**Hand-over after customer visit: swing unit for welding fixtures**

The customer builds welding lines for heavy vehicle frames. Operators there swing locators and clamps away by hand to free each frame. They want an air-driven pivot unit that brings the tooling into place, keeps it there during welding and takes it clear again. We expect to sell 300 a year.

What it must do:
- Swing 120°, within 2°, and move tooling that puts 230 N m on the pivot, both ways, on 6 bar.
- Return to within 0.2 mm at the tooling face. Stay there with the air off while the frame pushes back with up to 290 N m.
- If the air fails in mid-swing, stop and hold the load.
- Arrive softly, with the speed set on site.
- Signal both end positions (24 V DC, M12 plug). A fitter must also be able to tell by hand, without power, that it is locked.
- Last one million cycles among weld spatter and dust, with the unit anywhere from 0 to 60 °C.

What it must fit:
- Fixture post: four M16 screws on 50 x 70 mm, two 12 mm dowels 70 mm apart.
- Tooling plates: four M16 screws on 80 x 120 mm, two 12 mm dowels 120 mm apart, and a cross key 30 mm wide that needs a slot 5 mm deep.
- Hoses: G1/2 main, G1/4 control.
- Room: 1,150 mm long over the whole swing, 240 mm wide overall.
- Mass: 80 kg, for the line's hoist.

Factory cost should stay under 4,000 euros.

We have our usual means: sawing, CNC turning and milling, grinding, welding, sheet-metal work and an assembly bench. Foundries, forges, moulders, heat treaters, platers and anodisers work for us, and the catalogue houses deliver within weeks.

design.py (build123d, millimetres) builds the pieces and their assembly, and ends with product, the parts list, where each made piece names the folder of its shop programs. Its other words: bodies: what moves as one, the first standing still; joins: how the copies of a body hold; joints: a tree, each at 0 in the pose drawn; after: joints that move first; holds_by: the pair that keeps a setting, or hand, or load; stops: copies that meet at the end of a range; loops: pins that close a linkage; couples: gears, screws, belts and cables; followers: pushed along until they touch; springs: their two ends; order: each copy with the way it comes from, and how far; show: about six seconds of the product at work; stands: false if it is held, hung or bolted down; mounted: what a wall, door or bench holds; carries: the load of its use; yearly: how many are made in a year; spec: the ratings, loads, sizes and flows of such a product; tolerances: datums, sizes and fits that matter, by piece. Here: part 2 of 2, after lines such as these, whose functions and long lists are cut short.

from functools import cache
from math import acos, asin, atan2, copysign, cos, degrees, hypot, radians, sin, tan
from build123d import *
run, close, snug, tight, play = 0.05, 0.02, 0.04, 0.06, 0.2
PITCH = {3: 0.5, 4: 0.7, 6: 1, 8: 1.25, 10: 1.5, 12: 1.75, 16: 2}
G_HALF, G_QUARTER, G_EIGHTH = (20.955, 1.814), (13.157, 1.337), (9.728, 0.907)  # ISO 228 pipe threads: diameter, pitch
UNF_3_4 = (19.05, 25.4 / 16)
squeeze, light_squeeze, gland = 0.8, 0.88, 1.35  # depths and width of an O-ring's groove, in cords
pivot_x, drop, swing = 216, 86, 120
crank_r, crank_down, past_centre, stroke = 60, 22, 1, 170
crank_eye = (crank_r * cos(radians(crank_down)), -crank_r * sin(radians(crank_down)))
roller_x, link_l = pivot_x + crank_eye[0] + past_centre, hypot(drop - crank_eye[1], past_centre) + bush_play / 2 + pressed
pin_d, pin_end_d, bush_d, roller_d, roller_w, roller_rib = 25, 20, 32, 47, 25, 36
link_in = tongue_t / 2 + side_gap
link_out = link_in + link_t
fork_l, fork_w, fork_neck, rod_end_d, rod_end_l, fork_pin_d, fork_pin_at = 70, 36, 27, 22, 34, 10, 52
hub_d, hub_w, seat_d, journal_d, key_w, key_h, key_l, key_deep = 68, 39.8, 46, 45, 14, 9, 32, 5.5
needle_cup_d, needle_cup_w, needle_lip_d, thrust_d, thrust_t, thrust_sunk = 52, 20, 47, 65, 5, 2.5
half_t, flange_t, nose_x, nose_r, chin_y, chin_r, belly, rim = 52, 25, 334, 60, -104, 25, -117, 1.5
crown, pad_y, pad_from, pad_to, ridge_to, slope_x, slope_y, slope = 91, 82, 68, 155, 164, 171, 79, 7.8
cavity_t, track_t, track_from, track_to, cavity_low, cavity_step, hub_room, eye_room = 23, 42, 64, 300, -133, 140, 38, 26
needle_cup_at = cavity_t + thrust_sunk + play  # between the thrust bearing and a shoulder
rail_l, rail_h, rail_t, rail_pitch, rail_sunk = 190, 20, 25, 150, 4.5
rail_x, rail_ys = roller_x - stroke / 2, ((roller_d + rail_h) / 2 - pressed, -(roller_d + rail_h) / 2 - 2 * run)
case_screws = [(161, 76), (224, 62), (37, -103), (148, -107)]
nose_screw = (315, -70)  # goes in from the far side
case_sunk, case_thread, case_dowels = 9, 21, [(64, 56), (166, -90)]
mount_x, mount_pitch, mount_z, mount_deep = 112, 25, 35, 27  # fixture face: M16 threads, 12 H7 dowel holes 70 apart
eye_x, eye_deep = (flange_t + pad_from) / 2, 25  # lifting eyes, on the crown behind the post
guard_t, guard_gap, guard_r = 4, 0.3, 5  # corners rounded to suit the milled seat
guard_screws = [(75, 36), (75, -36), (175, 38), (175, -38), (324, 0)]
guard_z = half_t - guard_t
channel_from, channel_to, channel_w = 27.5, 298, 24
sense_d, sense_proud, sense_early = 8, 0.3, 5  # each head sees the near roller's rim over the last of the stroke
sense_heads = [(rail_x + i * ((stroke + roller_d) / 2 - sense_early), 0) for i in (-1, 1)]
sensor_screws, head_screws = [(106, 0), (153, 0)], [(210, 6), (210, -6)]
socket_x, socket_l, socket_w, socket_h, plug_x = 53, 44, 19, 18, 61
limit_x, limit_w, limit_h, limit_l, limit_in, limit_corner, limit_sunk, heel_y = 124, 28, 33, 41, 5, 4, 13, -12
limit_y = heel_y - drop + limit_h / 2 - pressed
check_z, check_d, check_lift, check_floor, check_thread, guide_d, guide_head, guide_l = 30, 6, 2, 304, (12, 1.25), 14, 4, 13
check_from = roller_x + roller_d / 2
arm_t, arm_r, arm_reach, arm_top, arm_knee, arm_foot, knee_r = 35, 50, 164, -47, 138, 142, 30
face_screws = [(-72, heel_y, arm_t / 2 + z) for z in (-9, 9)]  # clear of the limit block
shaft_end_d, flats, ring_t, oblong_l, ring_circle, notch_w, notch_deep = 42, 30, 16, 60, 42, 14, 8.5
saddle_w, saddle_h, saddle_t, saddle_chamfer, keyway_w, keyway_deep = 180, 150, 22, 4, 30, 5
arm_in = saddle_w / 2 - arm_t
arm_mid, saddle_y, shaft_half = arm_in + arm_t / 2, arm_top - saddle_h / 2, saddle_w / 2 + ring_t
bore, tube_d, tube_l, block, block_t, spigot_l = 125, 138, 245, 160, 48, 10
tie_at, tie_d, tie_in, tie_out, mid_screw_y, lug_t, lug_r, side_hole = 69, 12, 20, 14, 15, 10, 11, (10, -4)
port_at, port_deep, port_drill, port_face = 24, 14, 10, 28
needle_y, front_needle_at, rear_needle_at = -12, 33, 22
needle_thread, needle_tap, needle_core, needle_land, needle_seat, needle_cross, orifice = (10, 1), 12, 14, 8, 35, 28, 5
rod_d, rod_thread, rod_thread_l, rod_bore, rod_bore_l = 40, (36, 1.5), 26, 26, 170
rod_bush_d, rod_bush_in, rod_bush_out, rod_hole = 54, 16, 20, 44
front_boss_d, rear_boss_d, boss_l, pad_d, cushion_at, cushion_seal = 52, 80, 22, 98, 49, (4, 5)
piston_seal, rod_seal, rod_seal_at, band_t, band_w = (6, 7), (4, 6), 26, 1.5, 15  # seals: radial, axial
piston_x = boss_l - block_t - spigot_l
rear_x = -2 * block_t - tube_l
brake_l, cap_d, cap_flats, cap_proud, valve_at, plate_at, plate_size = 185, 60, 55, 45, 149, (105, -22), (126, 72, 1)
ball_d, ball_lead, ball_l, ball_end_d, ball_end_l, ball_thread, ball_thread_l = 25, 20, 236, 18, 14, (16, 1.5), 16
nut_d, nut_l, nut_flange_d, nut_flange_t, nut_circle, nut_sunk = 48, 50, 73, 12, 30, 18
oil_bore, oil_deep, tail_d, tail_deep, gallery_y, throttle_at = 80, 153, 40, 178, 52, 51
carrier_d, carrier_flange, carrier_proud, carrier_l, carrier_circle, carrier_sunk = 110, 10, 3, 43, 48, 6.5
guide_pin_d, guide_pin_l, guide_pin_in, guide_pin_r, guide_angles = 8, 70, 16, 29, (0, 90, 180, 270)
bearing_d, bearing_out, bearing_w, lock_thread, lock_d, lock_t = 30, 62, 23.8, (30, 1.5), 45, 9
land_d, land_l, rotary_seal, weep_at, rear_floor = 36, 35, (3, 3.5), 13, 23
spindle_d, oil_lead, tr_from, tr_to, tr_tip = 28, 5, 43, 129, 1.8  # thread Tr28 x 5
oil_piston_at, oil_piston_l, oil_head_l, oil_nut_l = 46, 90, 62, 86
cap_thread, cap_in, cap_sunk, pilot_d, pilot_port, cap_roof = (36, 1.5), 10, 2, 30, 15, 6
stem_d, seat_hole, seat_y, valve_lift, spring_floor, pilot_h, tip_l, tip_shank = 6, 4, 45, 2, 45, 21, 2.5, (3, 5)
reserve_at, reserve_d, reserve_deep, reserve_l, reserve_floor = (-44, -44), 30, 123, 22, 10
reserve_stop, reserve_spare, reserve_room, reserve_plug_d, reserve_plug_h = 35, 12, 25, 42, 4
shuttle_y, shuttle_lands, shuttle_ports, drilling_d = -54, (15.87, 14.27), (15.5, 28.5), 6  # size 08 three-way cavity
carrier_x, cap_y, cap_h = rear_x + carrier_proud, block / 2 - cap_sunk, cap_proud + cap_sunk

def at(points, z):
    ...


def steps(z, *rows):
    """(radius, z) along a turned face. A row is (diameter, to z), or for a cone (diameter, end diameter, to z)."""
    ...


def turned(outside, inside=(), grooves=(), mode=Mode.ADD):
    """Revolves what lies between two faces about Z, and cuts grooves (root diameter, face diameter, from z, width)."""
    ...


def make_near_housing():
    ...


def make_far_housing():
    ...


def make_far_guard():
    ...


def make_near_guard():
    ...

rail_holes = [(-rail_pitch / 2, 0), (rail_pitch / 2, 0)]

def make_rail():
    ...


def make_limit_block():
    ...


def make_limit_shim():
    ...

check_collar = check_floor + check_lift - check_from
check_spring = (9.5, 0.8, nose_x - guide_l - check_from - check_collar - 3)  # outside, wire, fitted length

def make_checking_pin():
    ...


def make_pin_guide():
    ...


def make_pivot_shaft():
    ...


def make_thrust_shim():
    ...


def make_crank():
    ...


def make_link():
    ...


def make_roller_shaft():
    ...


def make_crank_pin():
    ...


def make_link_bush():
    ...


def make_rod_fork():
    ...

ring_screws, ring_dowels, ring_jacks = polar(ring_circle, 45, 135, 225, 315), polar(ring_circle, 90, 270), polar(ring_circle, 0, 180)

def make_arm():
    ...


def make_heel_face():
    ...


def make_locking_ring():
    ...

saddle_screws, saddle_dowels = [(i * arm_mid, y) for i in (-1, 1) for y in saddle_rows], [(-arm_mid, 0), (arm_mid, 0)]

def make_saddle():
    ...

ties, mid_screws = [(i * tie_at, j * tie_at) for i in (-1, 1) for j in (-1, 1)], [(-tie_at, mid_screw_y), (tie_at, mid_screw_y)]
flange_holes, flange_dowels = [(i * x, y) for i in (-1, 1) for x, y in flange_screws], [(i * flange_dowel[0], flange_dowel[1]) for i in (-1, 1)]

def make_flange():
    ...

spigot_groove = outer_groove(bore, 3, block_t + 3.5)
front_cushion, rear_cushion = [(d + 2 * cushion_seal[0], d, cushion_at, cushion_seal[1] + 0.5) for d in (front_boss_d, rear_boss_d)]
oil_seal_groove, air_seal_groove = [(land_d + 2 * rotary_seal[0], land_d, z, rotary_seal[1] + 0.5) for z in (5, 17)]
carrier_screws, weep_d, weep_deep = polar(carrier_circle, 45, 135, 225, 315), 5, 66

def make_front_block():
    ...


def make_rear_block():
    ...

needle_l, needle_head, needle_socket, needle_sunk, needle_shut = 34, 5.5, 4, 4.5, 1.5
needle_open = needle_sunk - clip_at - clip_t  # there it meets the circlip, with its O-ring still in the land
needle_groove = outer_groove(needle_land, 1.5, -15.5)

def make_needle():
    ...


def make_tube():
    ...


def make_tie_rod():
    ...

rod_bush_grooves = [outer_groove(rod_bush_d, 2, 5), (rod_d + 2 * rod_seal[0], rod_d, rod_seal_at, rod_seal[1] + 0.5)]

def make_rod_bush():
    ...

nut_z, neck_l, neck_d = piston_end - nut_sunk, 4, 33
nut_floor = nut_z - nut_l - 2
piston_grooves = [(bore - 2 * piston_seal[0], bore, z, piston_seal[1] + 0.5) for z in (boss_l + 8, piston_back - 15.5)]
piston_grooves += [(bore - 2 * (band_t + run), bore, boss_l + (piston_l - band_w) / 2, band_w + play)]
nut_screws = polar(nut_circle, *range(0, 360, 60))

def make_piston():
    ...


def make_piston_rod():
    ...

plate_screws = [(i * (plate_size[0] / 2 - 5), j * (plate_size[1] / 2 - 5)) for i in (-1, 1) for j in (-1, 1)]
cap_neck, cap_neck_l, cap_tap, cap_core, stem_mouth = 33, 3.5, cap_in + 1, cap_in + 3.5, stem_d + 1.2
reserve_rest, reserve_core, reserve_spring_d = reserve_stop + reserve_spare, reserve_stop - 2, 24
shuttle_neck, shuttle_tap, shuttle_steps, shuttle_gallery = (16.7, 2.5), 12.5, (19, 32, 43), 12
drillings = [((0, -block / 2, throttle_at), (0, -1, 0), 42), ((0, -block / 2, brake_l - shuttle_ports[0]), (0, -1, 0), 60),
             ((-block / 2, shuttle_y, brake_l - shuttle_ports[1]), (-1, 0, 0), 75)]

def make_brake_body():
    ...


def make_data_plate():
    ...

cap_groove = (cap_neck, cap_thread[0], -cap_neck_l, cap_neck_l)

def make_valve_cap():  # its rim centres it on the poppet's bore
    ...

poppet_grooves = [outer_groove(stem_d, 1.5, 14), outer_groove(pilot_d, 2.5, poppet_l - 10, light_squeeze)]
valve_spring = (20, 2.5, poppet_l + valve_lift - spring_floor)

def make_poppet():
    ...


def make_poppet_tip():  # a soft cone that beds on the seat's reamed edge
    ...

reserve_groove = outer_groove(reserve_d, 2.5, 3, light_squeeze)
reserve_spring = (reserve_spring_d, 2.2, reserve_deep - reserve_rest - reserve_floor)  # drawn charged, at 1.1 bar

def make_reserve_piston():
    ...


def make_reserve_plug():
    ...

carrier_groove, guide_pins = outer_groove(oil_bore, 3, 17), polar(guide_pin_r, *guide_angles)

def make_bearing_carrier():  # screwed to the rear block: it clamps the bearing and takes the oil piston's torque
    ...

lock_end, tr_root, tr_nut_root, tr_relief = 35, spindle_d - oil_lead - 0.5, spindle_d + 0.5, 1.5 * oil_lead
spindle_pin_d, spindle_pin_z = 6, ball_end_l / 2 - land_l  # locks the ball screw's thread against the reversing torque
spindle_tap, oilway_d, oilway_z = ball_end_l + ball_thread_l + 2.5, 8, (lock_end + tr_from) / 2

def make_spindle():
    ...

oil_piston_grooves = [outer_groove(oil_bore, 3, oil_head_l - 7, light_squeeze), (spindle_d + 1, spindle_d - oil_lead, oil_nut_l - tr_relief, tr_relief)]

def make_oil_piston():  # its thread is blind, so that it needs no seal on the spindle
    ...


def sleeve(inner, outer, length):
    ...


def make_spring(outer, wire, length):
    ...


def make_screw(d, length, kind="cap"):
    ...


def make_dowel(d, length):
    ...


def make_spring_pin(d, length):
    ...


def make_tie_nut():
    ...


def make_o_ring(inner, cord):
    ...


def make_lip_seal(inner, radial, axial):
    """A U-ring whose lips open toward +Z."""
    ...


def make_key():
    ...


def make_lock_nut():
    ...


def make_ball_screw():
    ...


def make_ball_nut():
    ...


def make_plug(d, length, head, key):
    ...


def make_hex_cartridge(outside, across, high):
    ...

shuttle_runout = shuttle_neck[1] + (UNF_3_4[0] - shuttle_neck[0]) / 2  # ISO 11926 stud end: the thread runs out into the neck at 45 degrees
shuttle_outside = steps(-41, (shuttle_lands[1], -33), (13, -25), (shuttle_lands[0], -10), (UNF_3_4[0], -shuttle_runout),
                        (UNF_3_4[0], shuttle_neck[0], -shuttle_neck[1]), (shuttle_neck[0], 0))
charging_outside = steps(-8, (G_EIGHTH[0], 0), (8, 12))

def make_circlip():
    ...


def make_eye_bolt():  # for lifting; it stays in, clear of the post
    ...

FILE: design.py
def make_sensor():
    with BuildPart() as p:
        with BuildSketch(), Locations(((channel_from + channel_to) / 2, 0)):
            RectangleRounded(channel_to - channel_from - 2, channel_w - 2, 5)
        extrude(amount=track_t + 0.5 - guard_z)
        with BuildSketch(), Locations((socket_x, 0)):
            RectangleRounded(socket_l, socket_w, 2)
        extrude(amount=guard_t + socket_h)
        with Locations(*at(sense_heads, track_t + 0.5 - guard_z)):
            Cylinder(sense_d / 2, 2 * sense_proud)
        with Locations(*sensor_screws, *head_screws):
            Hole(2, guard_z - track_t)
    return p.part


def make_sensor_plug():
    with BuildPart() as p:
        turned(steps(0, (16, 4), (12, 14)))  # M12 plug, four poles
        with Locations((0, 0, 14)):
            Hole(4.5, 8)
        with Locations((0, 0, 9)), PolarLocations(2.5, 4, 45):
            Cylinder(0.5, 6)
    return p.part

# ---- Places
axis_z = drop - arm_top + saddle_h


def place(origin, x_dir, z_dir):
    return Plane(Vector(origin) + (0, 0, axis_z), x_dir, z_dir).location


def fore(x):
    return place((x, 0, 0), (0, 1, 0), (1, 0, 0))


def aft(x):
    return place((x, 0, 0), (0, -1, 0), (-1, 0, 0))


def flank(x, y, out, side=1):
    """A place on the head with Z outward: side 1 is the near one."""
    return place((x, -side * out, y), (1, 0, 0), (0, -side, 0))


def upright(x, y, z):
    return place((x, y, z), (0, 1, 0), (0, 0, 1))


def in_groove(groove):
    return Pos(Z=groove[2] + groove[3] / 2)


def in_lip_groove(groove, way):
    return in_groove(groove) * Rot(90 - 90 * way) * Pos(Z=0.25 - groove[3] / 2)


SIDES = (1, -1)
if __name__ == "__main__":
    front, rear, brake, carrier, piston = aft(0), fore(rear_x), aft(rear_x), aft(carrier_x), aft(piston_x)
    oil, bush, back = carrier * Pos(Z=oil_piston_at), fore(-rod_bush_in), brake * Pos(Z=brake_l)
    cap, poppet = upright(rear_x - valve_at, 0, cap_y), upright(rear_x - valve_at, 0, seat_y)
    filler, reserve_plug = back * Pos(Y=gallery_y), back * Pos(reserve_at)
    reserve = reserve_plug * Rot(X=180) * Pos(Z=reserve_rest)
    plugs = [brake * Plane(mouth, z_dir=way).location for mouth, way, _ in drillings]
    limits = [flank(limit_x, limit_y, half_t - limit_in, s) * Rot(Z=90 - 90 * s) for s in SIDES]
    plate = flank(rear_x - plate_at[0], plate_at[1], block / 2)
    saddle = fore(pivot_x + arm_reach) * Pos(Y=saddle_y - drop)
    pivot, eyes = flank(pivot_x, -drop, 0), [flank(roller_x, 0, 0), flank(pivot_x + crank_eye[0], crank_eye[1] - drop, 0)]
    link = eyes[0] * Rot(Z=-90 - degrees(asin(past_centre / link_l)))
    rings = [flank(pivot_x, -drop, saddle_w / 2, s) for s in SIDES]
    needles = [flank(x, needle_y, block / 2 - needle_sunk) for x in (-front_needle_at, rear_x + rear_needle_at)] + [upright(rear_x - throttle_at, 0, block / 2 - needle_sunk)]
    rails = [flank(rail_x, y, -track_t, -s) for s in SIDES for y in rail_ys]
    assembly = Compound(children=[
        flank(0, 0, 0) * make_far_housing(),  # Far housing-1
        flank(0, 0, 0) * make_near_housing(),  # Near housing-1
        *[flank(x, y, half_t - case_sunk, s) * make_screw(8, 60) for s, points in ((1, case_screws), (-1, [nose_screw])) for x, y in points],  # Housing screw
        *[flank(x, y, -20) * make_dowel(8, 40) for x, y in case_dowels],  # Housing dowel
        *[r * make_rail() for r in rails],  # Rail
        *[r * Pos(x, y, rail_t - rail_sunk) * make_screw(4, 25) for r in rails for x, y in rail_holes],  # Rail screw
        *[flank(pivot_x, -drop, needle_cup_at, s) * sleeve(journal_d + 0.04, needle_cup_d, needle_cup_w) for s in SIDES],  # Needle bearing
        *[flank(pivot_x, -drop, cavity_t + thrust_sunk - thrust_t, s) * sleeve(journal_d + 0.1, thrust_d, thrust_t) for s in SIDES],  # Thrust bearing
        *[flank(pivot_x, -drop, hub_w / 2, s) * make_thrust_shim() for s in SIDES],  # Thrust shim
        flank(0, 0, guard_z) * make_near_guard(),  # Near guard-1
        flank(0, 0, guard_z, -1) * make_far_guard(),  # Far guard-1
        *[flank(x, y, half_t, s) * make_screw(4, 8, "sunk") for s in SIDES for x, y in guard_screws],  # Guard screw
        flank(0, 0, guard_z) * make_sensor(),  # Sensor cartridge-1
        flank(plug_x, 0, half_t + socket_h) * make_sensor_plug(),  # Sensor plug-1
        *[flank(x, y, half_t) * make_screw(4, 8, "button") for x, y in sensor_screws],  # Sensor screw
        *[flank(x, y, half_t) * make_screw(4, 8, "sunk") for x, y in head_screws],  # Sensor head screw
        *[b * make_limit_block() for b in limits],  # Limit block
        *[b * Pos(0, limit_h / 2, limit_in / 2) * Rot(X=90) * make_limit_shim() for b in limits],  # Limit shim
        *[b * Pos(Z=limit_l - limit_sunk) * make_screw(10, 40) for b in limits],  # Limit screw
        fore(check_from) * Pos(X=-check_z) * make_checking_pin(),  # Checking pin-1
        fore(check_from + check_collar + 3) * Pos(X=-check_z) * make_spring(*check_spring),  # Checking spring-1
        fore(nose_x) * Pos(X=-check_z) * make_pin_guide(),  # Pin guide-1
        *[upright(eye_x, y, crown) * make_eye_bolt() for y in (-mount_z, mount_z)],  # Eye bolt
        pivot * make_pivot_shaft(),  # Pivot shaft-1
        pivot * make_key(),  # Key-1
        pivot * make_crank(),  # Crank-1
        *[e * make_link_bush() for e in eyes],  # Link bush
        *[link * Pos(Z=z) * make_link() for z in (link_in, -link_out)],  # Link
        eyes[0] * make_roller_shaft(),  # Roller shaft-1
        link * Pos(X=link_l) * make_crank_pin(),  # Crank pin-1
        *[flank(roller_x, 0, link_out + 0.5, s) * sleeve(roller_rib + close, roller_d, roller_w - 1) for s in SIDES],  # Roller
        *[flank(roller_x, 0, link_out, s) * sleeve(pin_end_d, roller_rib, roller_w) for s in SIDES],  # Roller inner ring
        eyes[0] * make_rod_fork(),  # Rod fork-1
        flank(roller_x - fork_pin_at, 0, -fork_w / 2) * make_spring_pin(fork_pin_d, fork_w),  # Fork pin-1
        *[pivot * Pos(Z=z) * make_arm() for z in (arm_in, -saddle_w / 2)],  # Arm
        *[pivot * Pos(Z=z) * make_heel_face() for z in (arm_in, -saddle_w / 2)],  # Heel face
        *[pivot * Pos(Z=z) * Plane(p, z_dir=(0, 1, 0)).location * make_screw(4, 12, "sunk") for z in (arm_in, -saddle_w / 2) for p in face_screws],  # Heel screw
        *[r * make_locking_ring() for r in rings],  # Locking ring
        *[r * Pos(x, y, ring_t - notch_deep) * make_screw(8, 25) for r in rings for x, y in ring_screws],  # Ring screw
        *[r * Pos(x, y, ring_t - 32.5) * make_dowel(8, 32) for r in rings for x, y in ring_dowels],  # Ring dowel
        *[r * Pos(Z=ring_t - 8.5) * make_screw(8, 12) for r in rings],  # Shaft screw
        saddle * make_saddle(),  # Saddle-1
        *[saddle * Pos(x, y, saddle_t - 11) * make_screw(10, 30) for x, y in saddle_screws],  # Saddle screw
        *[saddle * Pos(x, y, -13) * make_dowel(8, 24) for x, y in saddle_dowels],  # Saddle dowel
        fore(0) * make_flange(),  # Flange-1
        *[front * Pos(x, y, -11) * make_screw(10, 30) for x, y in flange_holes],  # Flange screw
        *[fore(flange_t - 12) * Pos(x, y) * make_dowel(8, 24) for x, y in flange_dowels],  # Flange dowel
        *[fore(lug_t) * Pos(x, y) * make_screw(12, 30) for x, y in ties + mid_screws],  # Cylinder screw
        front * make_front_block(),  # Front block-1
        rear * make_rear_block(),  # Rear block-1
        aft(-block_t) * make_tube(),  # Tube-1
        *[b * in_groove(spigot_groove) * make_o_ring(120, 3) for b in (front, rear)],  # Tube O-ring
        *[aft(tie_in - block_t) * Pos(x, y) * make_tie_rod() for x, y in ties],  # Tie rod
        *[brake * Pos(x, y, brake_l) * make_tie_nut() for x, y in ties],  # Tie nut
        *[n * make_needle() for n in needles],  # Needle
        *[n * in_groove(needle_groove) * make_o_ring(5.5, 1.5) for n in needles],  # Needle O-ring
        *[n * Pos(Z=needle_open) * make_circlip() for n in needles],  # Needle circlip
        front * in_lip_groove(front_cushion, 1) * make_lip_seal(front_boss_d, *cushion_seal),  # Front cushion seal-1
        rear * in_lip_groove(rear_cushion, 1) * make_lip_seal(rear_boss_d, *cushion_seal),  # Rear cushion seal-1
        bush * make_rod_bush(),  # Rod bush-1
        bush * in_groove(rod_bush_grooves[0]) * make_o_ring(50.5, 2),  # Bush O-ring-1
        bush * in_lip_groove(rod_bush_grooves[1], -1) * make_lip_seal(rod_d, *rod_seal),  # Rod seal-1
        fore(piston_x) * make_piston_rod(),  # Piston rod-1
        piston * Pos(Z=neck_l / 2) * make_o_ring(neck_d, 2),  # Rod O-ring-1
        piston * make_piston(),  # Piston-1
        *[piston * in_lip_groove(g, way) * make_lip_seal(g[0], *piston_seal) for g, way in zip(piston_grooves, (-1, 1))],  # Piston seal

        piston * Pos(Z=piston_grooves[2][2] + play / 2) * sleeve(piston_grooves[2][0], bore - 2 * run, band_w),  # Wear ring-1
        piston * Pos(Z=nut_z) * make_ball_nut(),  # Ball nut-1
        *[piston * Pos(x, y, nut_z + nut_flange_t) * make_screw(6, 25) for x, y in nut_screws],  # Nut screw
        carrier * Pos(Z=-land_l) * make_ball_screw(),  # Ball screw-1
        upright(carrier_x - spindle_pin_z, 0, -land_d / 2) * make_spring_pin(spindle_pin_d, land_d),  # Spindle pin-1
        carrier * make_spindle(),  # Spindle-1
        rear * in_lip_groove(air_seal_groove, 1) * make_lip_seal(land_d, *rotary_seal),  # Air shaft seal-1
        rear * in_lip_groove(oil_seal_groove, -1) * make_lip_seal(land_d, *rotary_seal),  # Oil shaft seal-1
        carrier * sleeve(bearing_d, 44, bearing_w),  # Bearing inner ring-1
        carrier * sleeve(44.2, bearing_out, bearing_w),  # Bearing outer ring-1
        carrier * Pos(Z=bearing_w) * make_lock_nut(),  # Lock nut-1
        carrier * make_bearing_carrier(),  # Bearing carrier-1
        carrier * Pos(Z=1.5 * squeeze) * make_o_ring(63, 3),  # Carrier O-ring-1
        *[carrier * Pos(x, y, carrier_flange - carrier_sunk) * make_screw(6, 16) for x, y in carrier_screws],  # Carrier screw

        *[carrier * Pos(x, y, carrier_l - guide_pin_in) * make_dowel(guide_pin_d, guide_pin_l) for x, y in guide_pins],  # Guide pin
        oil * make_oil_piston(),  # Oil piston-1
        *[o * in_groove(g) * make_o_ring(75, 3) for o, g in ((carrier, carrier_groove), (oil, oil_piston_grooves[0]))],  # Oil bore O-ring
        brake * make_brake_body(),  # Brake body-1
        filler * sleeve(13.5, 18, 1.5),  # Sealing washer-1
        filler * Pos(Z=1.5) * make_plug(G_QUARTER[0], 12, 18, 6),  # Filler plug-1
        *[m * sleeve(10, 14, 1) for m in plugs],  # Bleed washer
        *[m * Pos(Z=1) * make_plug(G_EIGHTH[0], 8, 14, 5) for m in plugs[:2]],  # Bleed plug
        plugs[2] * Pos(Z=1) * make_hex_cartridge(charging_outside, 14, 5),  # Charging valve-1
        back * Pos(Y=shuttle_y) * make_hex_cartridge(shuttle_outside, 22, 8),  # Shuttle valve-1
        back * Pos(0, shuttle_y, -shuttle_neck[1] / 2) * make_o_ring(16.4, 2.2),  # Shuttle O-ring-1
        poppet * make_poppet(),  # Poppet-1
        poppet * make_poppet_tip(),  # Poppet tip-1
        poppet * in_groove(poppet_grooves[0]) * make_o_ring(3.5, 1.5),  # Stem O-ring-1
        poppet * in_groove(poppet_grooves[1]) * make_o_ring(25.5, 2.5),  # Pilot O-ring-1
        poppet * Pos(Z=spring_floor) * make_spring(*valve_spring),  # Valve spring-1
        cap * make_valve_cap(),  # Valve cap-1
        *[c * in_groove(cap_groove) * make_o_ring(cap_neck, 2) for c in (cap, reserve_plug)],  # Cap O-ring
        reserve * make_reserve_piston(),  # Reserve piston-1
        reserve * in_groove(reserve_groove) * make_o_ring(25.5, 2.5),  # Reserve O-ring-1
        reserve * Pos(Z=reserve_floor) * make_spring(*reserve_spring),  # Reserve spring-1
        reserve_plug * make_reserve_plug(),  # Reserve plug-1
        plate * make_data_plate(),  # Data plate-1
        *[plate * Pos(x, y, plate_size[2]) * make_screw(3, 6, "button") for x, y in plate_screws],  # Plate screw
    ])


def made(name, material, finish):
    return {name: {"folder": name.lower().replace(" ", "_"), "material": material, "finish": finish, "threads": THREADS.get(name, [])}}


def bought(name, what, finish="blackened steel", **more):
    return {name: {"bought": what, "finish": finish, **more}}


def thread(male, d, pitch, z0, z1, xy=(0, 0)):
    return [{"male": male, "d": d, "pitch": pitch, "from": [*xy, z0], "to": [*xy, z1]}]


def side_thread(size, mouth, way, deep):
    return [{"male": False, "d": size[0], "pitch": size[1], "from": list(mouth), "to": [m + deep * w for m, w in zip(mouth, way)]}]


def copies(name, last, first=1):
    return [f"{name}-{k}" for k in range(first, last + 1)]


def put(what, way=None, travel=0, **more):
    what = [what] if isinstance(what, str) else what
    return {"put": what, **({"from": way, "travel": travel} if way else {}), **more}


def point(x, y, z):
    return [x, y, axis_z + z]


C45, CRMO, CASE, BALL_STEEL = "steel C45", "alloy steel 42CrMo4", "case-hardening steel 16MnCr5", "bearing steel 100Cr6"
ALU, BRONZE, STAINLESS, SPRING = "aluminium 6061-T6", "phosphor bronze", "stainless steel 303", "spring steel"
BLACK, NBR = "blackened steel", {"finish": "black rubber", "material": "rubber NBR"}
FORE, AFT, NEAR, FAR, UP, DOWN = [1, 0, 0], [-1, 0, 0], [0, -1, 0], [0, 1, 0], [0, 0, 1], [0, 0, -1]
THREADS = {
    "Pin guide": thread(True, *check_thread, -guide_l, 0), "Near housing": side_thread(check_thread, (nose_x, 0, check_z), (-1, 0, 0), guide_l + 3),
    "Tie rod": thread(True, tie_d, PITCH[tie_d], 0, tie_in), "Needle": thread(True, *needle_thread, -needle_head, 0),
    "Front block": [t for xy in ties for t in thread(False, tie_d, PITCH[tie_d], 0, block_t, xy)]
    + side_thread(needle_thread, (block / 2, needle_y, front_needle_at), (-1, 0, 0), needle_tap),
    "Rear block": side_thread(needle_thread, (-block / 2, needle_y, rear_needle_at), (1, 0, 0), needle_tap),
    "Piston rod": thread(True, *rod_thread, -rod_thread_l, -neck_l), "Piston": thread(False, *rod_thread, neck_l, nut_floor),
    "Spindle": thread(True, *lock_thread, bearing_w, lock_end) + thread(False, *ball_thread, ball_end_l - land_l, spindle_tap - land_l),
    "Brake body": side_thread(cap_thread, (0, cap_y, valve_at), (0, -1, 0), cap_tap)
    + side_thread(needle_thread, (0, block / 2, throttle_at), (0, -1, 0), needle_tap)
    + side_thread(cap_thread, (*reserve_at, brake_l), (0, 0, -1), cap_tap),
    **{n: thread(True, *cap_thread, -cap_in, -cap_neck_l) for n in ("Valve cap", "Reserve plug")}}
pieces = [
    *[made(n, C45, BLACK) for n in ("Near housing", "Far housing", "Locking ring", "Tie rod")],
    *[made(n, "mild steel S235", BLACK) for n in ("Near guard", "Far guard")],
    made("Bearing carrier", C45, "steel"), made("Limit shim", SPRING, "steel"), made("Poppet tip", "acetal (POM)", "white plastic"),
    *[made(n, CRMO, "steel") for n in ("Crank", "Rod fork", "Spindle")],
    *[made(n, BALL_STEEL, "steel") for n in ("Roller shaft", "Crank pin", "Link bush")],
    *[made(n, CASE, "steel") for n in ("Pivot shaft", "Rail")],
    made("Limit block", CASE, BLACK), made("Heel face", CASE, BLACK), made("Link", C45, "steel"), made("Piston rod", C45, "chrome"),
    made("Checking pin", "stainless steel 420", "stainless steel"), *[made(n, "free-cutting steel 11SMnPb30", BLACK) for n in ("Pin guide", "Reserve plug")],
    *[made(n, STAINLESS, "stainless steel") for n in ("Needle", "Poppet")],
    *[made(n, ALU, "#23262e anodised aluminium") for n in ("Front block", "Rear block", "Flange", "Arm", "Saddle")],
    made("Tube", ALU, "#3f82cc paint"),
    *[made(n, ALU, "aluminium") for n in ("Brake body", "Valve cap", "Piston")],
    made("Data plate", "aluminium 5052-H32", "aluminium"),
    *[made(n, BRONZE, "bronze") for n in ("Rod bush", "Oil piston", "Reserve piston")],
    *[made(n, SPRING, "steel") for n in ("Valve spring", "Checking spring", "Reserve spring", "Thrust shim")],
    *[bought(n, size) for n, size in (
        ("Housing screw", "ISO4762 M8x60"), ("Rail screw", "ISO4762 M4x25"), ("Guard screw", "ISO10642 M4x8"), ("Heel screw", "ISO10642 M4x12"), ("Sensor head screw", "ISO10642 M4x8"),
        ("Limit screw", "ISO4762 M10x40"), ("Ring screw", "ISO4762 M8x25"), ("Saddle screw", "ISO4762 M10x30"), ("Flange screw", "ISO4762 M10x30"),
        ("Cylinder screw", "ISO4762 M12x30"), ("Nut screw", "ISO4762 M6x25"), ("Carrier screw", "ISO4762 M6x16"), ("Tie nut", "ISO4032 M12"))],
    *[bought(n, size, "zinc steel") for n, size in (("Sensor screw", "ISO7380 M4x8"), ("Shaft screw", "ISO4762 M8x12"), ("Plate screw", "ISO7380 M3x6"))],
    *[bought(n, "ISO2338 " + size, "steel") for n, size in (
        ("Housing dowel", "8x40"), ("Ring dowel", "8x32"), ("Saddle dowel", "8x24"), ("Flange dowel", "8x24"))],
    *[bought(n, "ORING " + size, **NBR) for n, size in (
        ("Tube O-ring", "120x3"), ("Needle O-ring", "5.5x1.5"), ("Bush O-ring", "50.5x2"), ("Rod O-ring", "33x2"), ("Carrier O-ring", "63x3"),
        ("Oil bore O-ring", "75x3"), ("Stem O-ring", "3.5x1.5"), ("Pilot O-ring", "25.5x2.5"), ("Cap O-ring", "33x2"),
        ("Reserve O-ring", "25.5x2.5"), ("Shuttle O-ring", "16.4x2.2"))],
    bought("Front cushion seal", "cushion lip seal 52x60x5", **NBR), bought("Rear cushion seal", "cushion lip seal 80x88x5", **NBR),
    bought("Rod seal", "rod lip seal with wiper 40x48x6", **NBR), bought("Piston seal", "piston lip seal 113x125x7", **NBR),
    *[bought(n, "low-friction polyurethane rotary lip seal 36x42x3.5, 100 bar", "black rubber", material="TPU") for n in ("Air shaft seal", "Oil shaft seal")],
    bought("Wear ring", "split PTFE guide strip 15 x 1.5", "dark grey plastic", material="PTFE", flexible=True),
    bought("Needle bearing", "sealed drawn cup needle bearing HK4520-2RS", "steel"), bought("Thrust bearing", "needle thrust cage AXK4565 between two washers AS4565", "steel"),
    bought("Needle circlip", "circlip for bores DIN 472 12x1", "steel", flexible=True), bought("Guide pin", "hardened dowel ISO 8734 8x70", "steel"),
    bought("Fork pin", "heavy coiled spring pin ISO 8748 10x36", "steel"), bought("Spindle pin", "heavy coiled spring pin ISO 8748 6x36", "steel"),
    *[bought(n, "sealed full-complement needle track roller NATV20-PP, 42 kN static", "steel") for n in ("Roller", "Roller inner ring")],
    bought("Key", "parallel key DIN 6885 A 14x9x32", "steel"),
    *[bought(n, "double-row angular contact ball bearing 3206", "steel") for n in ("Bearing inner ring", "Bearing outer ring")],
    bought("Lock nut", "shaft nut with locking screw KMK6 M30x1.5", "steel", threads=thread(False, *lock_thread, 0, lock_t)),
    bought("Ball screw", "ball screw 25x20 with flanged nut, 23 kN dynamic", "steel",
           threads=thread(True, ball_d, ball_lead, -ball_l, 0) + thread(True, *ball_thread, ball_end_l, ball_end_l + ball_thread_l)),
    bought("Ball nut", "ball screw 25x20 with flanged nut, 23 kN dynamic", "steel", threads=thread(False, ball_d, ball_lead, -nut_l, nut_flange_t)),
    *[bought(n, "sealing washer DIN 7603 A " + size, "copper", material="copper") for n, size in (("Sealing washer", "13.5x18x1.5"), ("Bleed washer", "10x14x1"))],
    bought("Filler plug", "screw plug DIN 908 G1/4", "zinc steel", threads=thread(True, *G_QUARTER, 0, -12)),
    bought("Bleed plug", "screw plug DIN 908 G1/8", "zinc steel", threads=thread(True, *G_EIGHTH, 0, -8)),
    bought("Charging valve", "oil filling nipple with check valve G1/8", "zinc steel", threads=thread(True, *G_EIGHTH, 0, -8)),
    bought("Shuttle valve", "inverse shuttle valve cartridge, seated, spring-centred open, size 08, 3/4-16 UNF, 240 bar", "zinc steel",
           threads=thread(True, *UNF_3_4, -shuttle_runout, -10)),
    bought("Eye bolt", "lifting eye bolt ISO 3266 M16", "zinc steel", threads=thread(True, 16, PITCH[16], 0, -24)),
    bought("Sensor cartridge", "inductive sensor cartridge 24 V DC, two heads, range 2.5 mm, M12 plug, brass M4 inserts", "black plastic", material="PBT-GF30",
           threads=[t for xy in sensor_screws + head_screws for t in thread(False, 4, PITCH[4], 0, -8, xy)]),
    bought("Sensor plug", "inductive sensor cartridge 24 V DC, two heads, range 2.5 mm, M12 plug, brass M4 inserts", "nickel"),
]
head_order = [
    put("Far housing-1"), put("Needle bearing-2", NEAR, 60), put(copies("Housing dowel", 2), NEAR, 30),
    put(copies("Rail", 4, 3), NEAR, 50), put(copies("Rail screw", 8, 5), NEAR, 50), put("Thrust bearing-2", NEAR, 30), put("Thrust shim-2", NEAR, 30),
    {"group": "fork", "steps": [put("Rod fork-1"), put("Link bush-1", NEAR, 30), put("Roller shaft-1", NEAR, 60)]},
    {"group": "toggle", "steps": [
        put("Pivot shaft-1"), put("Key-1", FORE, 15), put("Crank-1", NEAR, 135), put("Link bush-2", NEAR, 30), put("Crank pin-1", NEAR, 45),
        put("Link-2", FAR, 30), put("@fork", NEAR, 60), put("Link-1", NEAR, 40),
        put(["Roller-1", "Roller inner ring-1"], NEAR, 30), put(["Roller-2", "Roller inner ring-2"], FAR, 30),
        put("Thrust shim-1", NEAR, 95), put("Thrust bearing-1", NEAR, 95)]},
    put("@toggle", NEAR, 130),
    {"group": "near half", "steps": [
        put("Near housing-1"), put("Needle bearing-1", FAR, 60), put(copies("Rail", 2), FAR, 50), put(copies("Rail screw", 4), FAR, 50)]},
    put("@near half", NEAR, 115), put(copies("Housing screw", 4), NEAR, 80), put("Housing screw-5", FAR, 80),
    put("Checking pin-1", FORE, 60), put("Checking spring-1", FORE, 45), put("Pin guide-1", FORE, 25),
    {"group": "flange", "steps": [put("Flange-1"), put(copies("Flange dowel", 2), FORE, 20)]},
    put("@flange", AFT, 20), put(copies("Flange screw", 4), AFT, 50)]
drive_order = [
    {"group": "rod", "steps": [put("Piston rod-1"), put("Rod O-ring-1", AFT, 40)]},
    {"group": "rear block", "steps": [
        put("Rear block-1"), put("Air shaft seal-1", FORE, 15), put("Oil shaft seal-1", AFT, 15), put("Rear cushion seal-1", FORE, 15), put("Tube O-ring-2", FORE, 12)]},
    put("Piston-1"), put("Piston seal-1", FORE, 45), put("Piston seal-2", AFT, 45), put("Wear ring-1", AFT, 65), put("@rod", FORE, 40),
    put(["Ball nut-1", "Ball screw-1"], AFT, 75), put(copies("Nut screw", 6), AFT, 35), put("Spindle-1", AFT, 40), put("Spindle pin-1", UP, 45),
    put("@rear block", AFT, 190), put(["Bearing inner ring-1", "Bearing outer ring-1"], AFT, 135), put("Lock nut-1", AFT, 110)]
brake_order = [
    {"group": "drive", "steps": drive_order}, {"group": "oil piston", "steps": [put("Oil piston-1"), put("Oil bore O-ring-2", AFT, 40)]},
    put("Bearing carrier-1"), put("Oil bore O-ring-1", AFT, 30), put("Carrier O-ring-1", FORE, 10), put(copies("Guide pin", len(guide_pins)), AFT, 25),
    put("@oil piston", AFT, 60), put("@drive", FORE, 135, lead=oil_lead, at=point(carrier_x, 0, 0)), put(copies("Carrier screw", 4), AFT, 140),
    put("Brake body-1", AFT, 140),
    {"group": "poppet", "steps": [put("Poppet-1"), put("Poppet tip-1", DOWN, 10), put("Stem O-ring-1", DOWN, 25), put("Pilot O-ring-1", UP, 20)]},
    put("@poppet", UP, 45), put("Valve spring-1", UP, 35),
    {"group": "cap", "steps": [put("Valve cap-1"), put("Cap O-ring-1", DOWN, 15)]}, put("@cap", UP, 55),
    {"group": "reserve", "steps": [put("Reserve piston-1"), put("Reserve O-ring-1", AFT, 15)]},
    {"group": "reserve plug", "steps": [put("Reserve plug-1"), put("Cap O-ring-2", FORE, 40)]},
    put("Reserve spring-1", AFT, 125), put("@reserve", AFT, 75), put("@reserve plug", AFT, 40),
    {"group": "shuttle", "steps": [put("Shuttle valve-1"), put("Shuttle O-ring-1", FORE, 45)]}, put("@shuttle", AFT, 45),
    # The oil goes in at the charging valve, with the poppet lifted, until each plug runs free of air; then the reserve is charged
    put("Bleed washer-3", FAR, 10), put("Charging valve-1", FAR, 15), put(copies("Bleed washer", 2), DOWN, 10), put(copies("Bleed plug", 2), DOWN, 15),
    put("Sealing washer-1", AFT, 10), put("Filler plug-1", AFT, 15)]
cylinder_order = [
    *brake_order, put("Tube-1", FORE, 540),
    {"group": "bush", "steps": [put("Rod bush-1"), put("Bush O-ring-1", AFT, 12), put("Rod seal-1", FORE, 15)]},
    {"group": "front block", "steps": [put("Front block-1"), put("@bush", FORE, 20), put("Front cushion seal-1", AFT, 15), put("Tube O-ring-1", AFT, 12)]},
    put("@front block", FORE, 300), put(copies("Tie rod", 4), AFT, 510), put(copies("Tie nut", 4), AFT, 20),
    *[step for k, way, back in ((1, NEAR, FAR), (2, NEAR, FAR), (3, UP, DOWN)) for step in (
        {"group": f"needle {k}", "steps": [put(f"Needle-{k}"), put(f"Needle O-ring-{k}", back, 25)]}, put(f"@needle {k}", way, 45),
        put(f"Needle circlip-{k}", way, 10))],
    put("Data plate-1", NEAR, 10), put(copies("Plate screw", 4), NEAR, 10)]
outside_order = [
    {"group": "sensor guard", "steps": [
        put(["Sensor cartridge-1", "Sensor plug-1"]), put("Near guard-1", NEAR, 45), put(copies("Sensor screw", 2) + copies("Sensor head screw", 2), NEAR, 15)]},
    put("@sensor guard", NEAR, 50), put("Far guard-1", FAR, 40), put(copies("Guard screw", 5), NEAR, 15), put(copies("Guard screw", 10, 6), FAR, 15),
    *[step for k, way in ((1, NEAR), (2, FAR)) for step in (
        put(f"Limit shim-{k}", way, 10), put(f"Limit block-{k}", way, 20), put(f"Limit screw-{k}", way, 55),
        {"group": f"arm {k}", "steps": [
            put(f"Arm-{k}"), put(f"Heel face-{k}", UP, 15), put(copies("Heel screw", 2 * k, 2 * k - 1), UP, 20), put(f"Saddle dowel-{k}", FORE, 20), put(copies("Ring dowel", 2 * k, 2 * k - 1), way, 25),
            put(f"Locking ring-{k}", way, 25), put(copies("Ring screw", 4 * k, 4 * k - 3), way, 40)]},
        put(f"@arm {k}", way, 60), put(f"Shaft screw-{k}", way, 25))],
    put("Saddle-1", FORE, 20), put(copies("Saddle screw", 8), FORE, 45), put(copies("Eye bolt", 2), UP, 40)]
SETTINGS = [(1, "front cushion", "Front block-1", point(-front_needle_at, -block / 2, needle_y), FAR),
            (2, "rear cushion", "Rear block-1", point(rear_x + rear_needle_at, -block / 2, needle_y), FAR),
            (3, "throttle", "Brake body-1", point(rear_x - throttle_at, 0, block / 2), DOWN)]
turn_per_mm = 360 / needle_thread[1]


def in_reserve(deep):
    return point(rear_x - brake_l + deep, -reserve_at[0], reserve_at[1])


product = {
    "name": "Pneumatic pivot unit with toggle lock and oil brake",
    "yearly": 300,
    "pieces": {name: entry for piece in pieces for name, entry in piece.items()},
    "bodies": {
        "frame": ["Far housing-1"],
        "rod": ["Piston rod-1", "Piston-1", "Rod O-ring-1", "Wear ring-1", "Ball nut-1", "Rod fork-1", "Fork pin-1", "Link bush-1",
                *copies("Piston seal", 2), *copies("Nut screw", 6)],
        "links": ["Roller shaft-1", "Crank pin-1", *copies("Link", 2), *copies("Roller inner ring", 2)],
        "roller 1": ["Roller-1"], "roller 2": ["Roller-2"],
        "arms": ["Pivot shaft-1", "Key-1", "Crank-1", "Link bush-2", "Saddle-1", *copies("Arm", 2), *copies("Locking ring", 2), *copies("Ring screw", 8),
                 *copies("Ring dowel", 4), *copies("Shaft screw", 2), *copies("Saddle screw", 8), *copies("Saddle dowel", 2), *copies("Thrust shim", 2),
                 *copies("Heel face", 2), *copies("Heel screw", 4)],
        "spindle": ["Spindle-1", "Ball screw-1", "Spindle pin-1", "Lock nut-1", "Bearing inner ring-1"],
        "oil piston": ["Oil piston-1", "Oil bore O-ring-2"],
        "poppet": ["Poppet-1", "Poppet tip-1", "Stem O-ring-1", "Pilot O-ring-1"],
        "reserve piston": ["Reserve piston-1", "Reserve O-ring-1"],
        **{f"needle {k}": [f"Needle-{k}", f"Needle O-ring-{k}"] for k, *_ in SETTINGS},
        "checking pin": ["Checking pin-1"]},
    # Dowels are m6 in H7 holes, drawn size on size, and every fastening thread has threadlocker
    "joins": [[a, b, "press"] for a, b in (
        ("Needle bearing-1", "Near housing-1"), ("Needle bearing-2", "Far housing-1"), ("Crank-1", "Pivot shaft-1"), ("Link bush-1", "Rod fork-1"),
        ("Link bush-2", "Crank-1"), ("Fork pin-1", "Rod fork-1"), ("Fork pin-1", "Piston rod-1"), ("Rod bush-1", "Front block-1"),
        ("Spindle pin-1", "Spindle-1"), ("Spindle pin-1", "Ball screw-1"), ("Bearing inner ring-1", "Spindle-1"), ("Poppet tip-1", "Poppet-1"),
        *[(pin, link) for pin in ("Roller shaft-1", "Crank pin-1") for link in copies("Link", 2)],
        *[(pin, "Far housing-1") for pin in copies("Housing dowel", 2)], *[(pin, "Flange-1") for pin in copies("Flange dowel", 2)],
        *[(pin, "Bearing carrier-1") for pin in copies("Guide pin", len(guide_pins))], *[(ring, "Roller shaft-1") for ring in copies("Roller inner ring", 2)],
        *[(f"Ring dowel-{k}", f"Arm-{(k + 1) // 2}") for k in range(1, 5)], *[(f"Saddle dowel-{k}", f"Arm-{k}") for k in (1, 2)])]
    + [["Piston rod-1", "Piston-1", "glue"]],  # threadlocker: the ball nut's torque would unscrew the piston

    "joints": [
        # Pilot air holds the poppet open through normal cycles; the spring shuts it when the air fails
        {"name": "brake", "type": "slide", "on": "frame", "moves": "poppet", "at": point(rear_x - valve_at, 0, seat_y), "axis": UP, "range": [0, valve_lift]},
        {"name": "stroke", "type": "slide", "on": "frame", "moves": "rod", "at": point(0, 0, 0), "axis": FORE, "range": [-stroke, 0], "after": {"brake": valve_lift}},
        {"name": "link", "type": "hinge", "on": "rod", "moves": "links", "at": point(roller_x, 0, 0), "axis": NEAR, "range": [0, 77]},
        *[{"name": f"roll {k}", "type": "hinge", "on": "links", "moves": f"roller {k}", "at": point(roller_x, 0, 0), "axis": NEAR} for k in (1, 2)],
        {"name": "swing", "type": "hinge", "on": "frame", "moves": "arms", "at": point(pivot_x, 0, -drop), "axis": NEAR, "range": [0, swing]},
        {"name": "spin", "type": "hinge", "on": "frame", "moves": "spindle", "at": point(carrier_x, 0, 0), "axis": FORE},
        {"name": "oil", "type": "slide", "on": "frame", "moves": "oil piston", "at": point(carrier_x - oil_piston_at, 0, 0), "axis": FORE,
         "range": [-stroke * oil_lead / ball_lead, 0]},
        {"name": "check", "type": "slide", "on": "frame", "moves": "checking pin", "at": point(nose_x, -check_z, 0), "axis": FORE, "range": [-check_lift, 0]},
        {"name": "reserve", "type": "slide", "on": "frame", "moves": "reserve piston", "at": in_reserve(reserve_rest), "axis": FORE,
         "range": [-reserve_spare, reserve_room], "holds_by": "load"},
        *[{"name": name, "type": "screw", "on": "frame", "moves": f"needle {k}", "at": mouth, "axis": way, "pitch": needle_thread[1],
           "range": [-needle_open * turn_per_mm, needle_shut * turn_per_mm], "holds_by": [f"Needle O-ring-{k}", seat]}
          for k, name, seat, mouth, way in SETTINGS]],
    "loops": [{"between": ["links", "arms"], "at": point(pivot_x + crank_eye[0], 0, crank_eye[1] - drop), "axis": NEAR}],
    # Each roller runs on the upper or the lower rail, as the load has it
    "couples": [{"follows": "spin", "drive": "stroke", "ratio": -360 / ball_lead, "between": ["Ball screw-1", "Ball nut-1"]},
                {"follows": "oil", "drive": "spin", "ratio": -oil_lead / 360, "between": ["Oil piston-1", "Spindle-1"]},
                *[{"follows": f"roll {k}", "drive": "stroke", "between": [f"Roller-{k}", f"Rail-{2 * k - 1}"], "friction": True} for k in (1, 2)]],
    "followers": [{"joint": "check", "between": ["Checking pin-1", "Roller-1"], "toward": -1}],

    "stops": [{"joint": "stroke", "at": 0, "between": ["Piston-1", "Front block-1"]},
              {"joint": "stroke", "at": -stroke, "between": ["Piston-1", "Rear block-1"]},
              {"joint": "swing", "at": 0, "between": ["Heel face-1", "Limit block-1"]},
              {"joint": "reserve", "at": reserve_room, "between": ["Reserve piston-1", "Brake body-1"]},
              {"joint": "reserve", "at": -reserve_spare, "between": ["Reserve piston-1", "Reserve plug-1"]},
              *[{"joint": name, "at": needle_shut * turn_per_mm, "between": [f"Needle-{k}", seat]} for k, name, seat, *_ in SETTINGS],
              *[{"joint": name, "at": -needle_open * turn_per_mm, "between": [f"Needle-{k}", f"Needle circlip-{k}"]} for k, name, *_ in SETTINGS],
              {"joint": "brake", "at": 0, "between": ["Poppet tip-1", "Brake body-1"]},
              {"joint": "brake", "at": valve_lift, "between": ["Poppet-1", "Valve cap-1"]},
              {"joint": "check", "at": -check_lift, "between": ["Checking pin-1", "Near housing-1"]}],
    "springs": [{"copy": "Valve spring-1", "from": ["poppet", point(rear_x - valve_at, 0, seat_y + spring_floor)],
                 "to": ["frame", point(rear_x - valve_at, 0, cap_y + cap_h - cap_roof)]},
                {"copy": "Reserve spring-1", "from": ["reserve piston", in_reserve(reserve_rest + reserve_floor)], "to": ["frame", in_reserve(reserve_deep)]},
                {"copy": "Checking spring-1", "from": ["checking pin", point(check_from + check_collar + 3, -check_z, 0)],
                 "to": ["frame", point(nose_x - guide_l, -check_z, 0)]}],
    "order": [*head_order, {"group": "cylinder", "steps": cylinder_order}, put("@cylinder", AFT, 250), put(copies("Cylinder screw", 6), FORE, 50),
              put("Fork pin-1", NEAR, 80), *outside_order],
    "show": [{"move": {"brake": valve_lift}, "seconds": 0.4}, {"move": {"stroke": -stroke}, "seconds": 2.6},
             {"move": {"stroke": 0}, "seconds": 2.6}, {"move": {"brake": 0}, "seconds": 0.4}],
    # Each pair is screwed together on a setting mandrel, has its dowel holes reamed through both, and stays a pair
    "tolerances": {"together": [["Near housing", "Far housing"], ["Arm", "Locking ring"]]},
    "carries": [{"on": ["Saddle-1"], "newtons": 1200}],
    "spec": {
        "size": [None, 212, None], "grams": 80000,
        "mates": [["Front block-1", "G1/2"], ["Rear block-1", "G1/2"], ["Valve cap-1", "G1/4"], ["Saddle-1", "M16"], ["Near housing-1", "M16"], ["Far housing-1", "M16"]],
        # 6 bar gives 7360 N closing and 6610 N opening
        "work": [{"drive": "stroke", "by": "fluid", "out": "swing", "travel": swing, "newtons": 230000, "rated": 7360}],
        "loads": [{"in": "Tube-1", "bar": 6}, {"in": "Brake body-1", "bar": 95}, {"joint": "swing", "newton_metres": 290}],
        "flows": [{"of": "air", "bar": 6, "in": point(rear_x + port_at, 0, 75), "out": point(-200, 0, 40), "bore": 8},
                  {"of": "air", "bar": 6, "in": point(-port_at, 0, 75), "out": point(-100, 0, 40), "open": {"brake": valve_lift, "stroke": -stroke / 2}, "bore": 8},
                  {"of": "air", "bar": 6, "in": point(rear_x - valve_at, cap_flats / 2 - 5, cap_y + pilot_port), "out": point(rear_x - valve_at, -11, block / 2)},
                  {"of": "oil", "bar": 95, "in": point(rear_x - valve_at, 0, 30), "out": point(carrier_x - oilway_z, 0, 18),
                   "open": {"brake": valve_lift}, "shut": {"brake": 0}}]},
    "stands": False, "mounted": ["Near housing-1", "Far housing-1"],
}
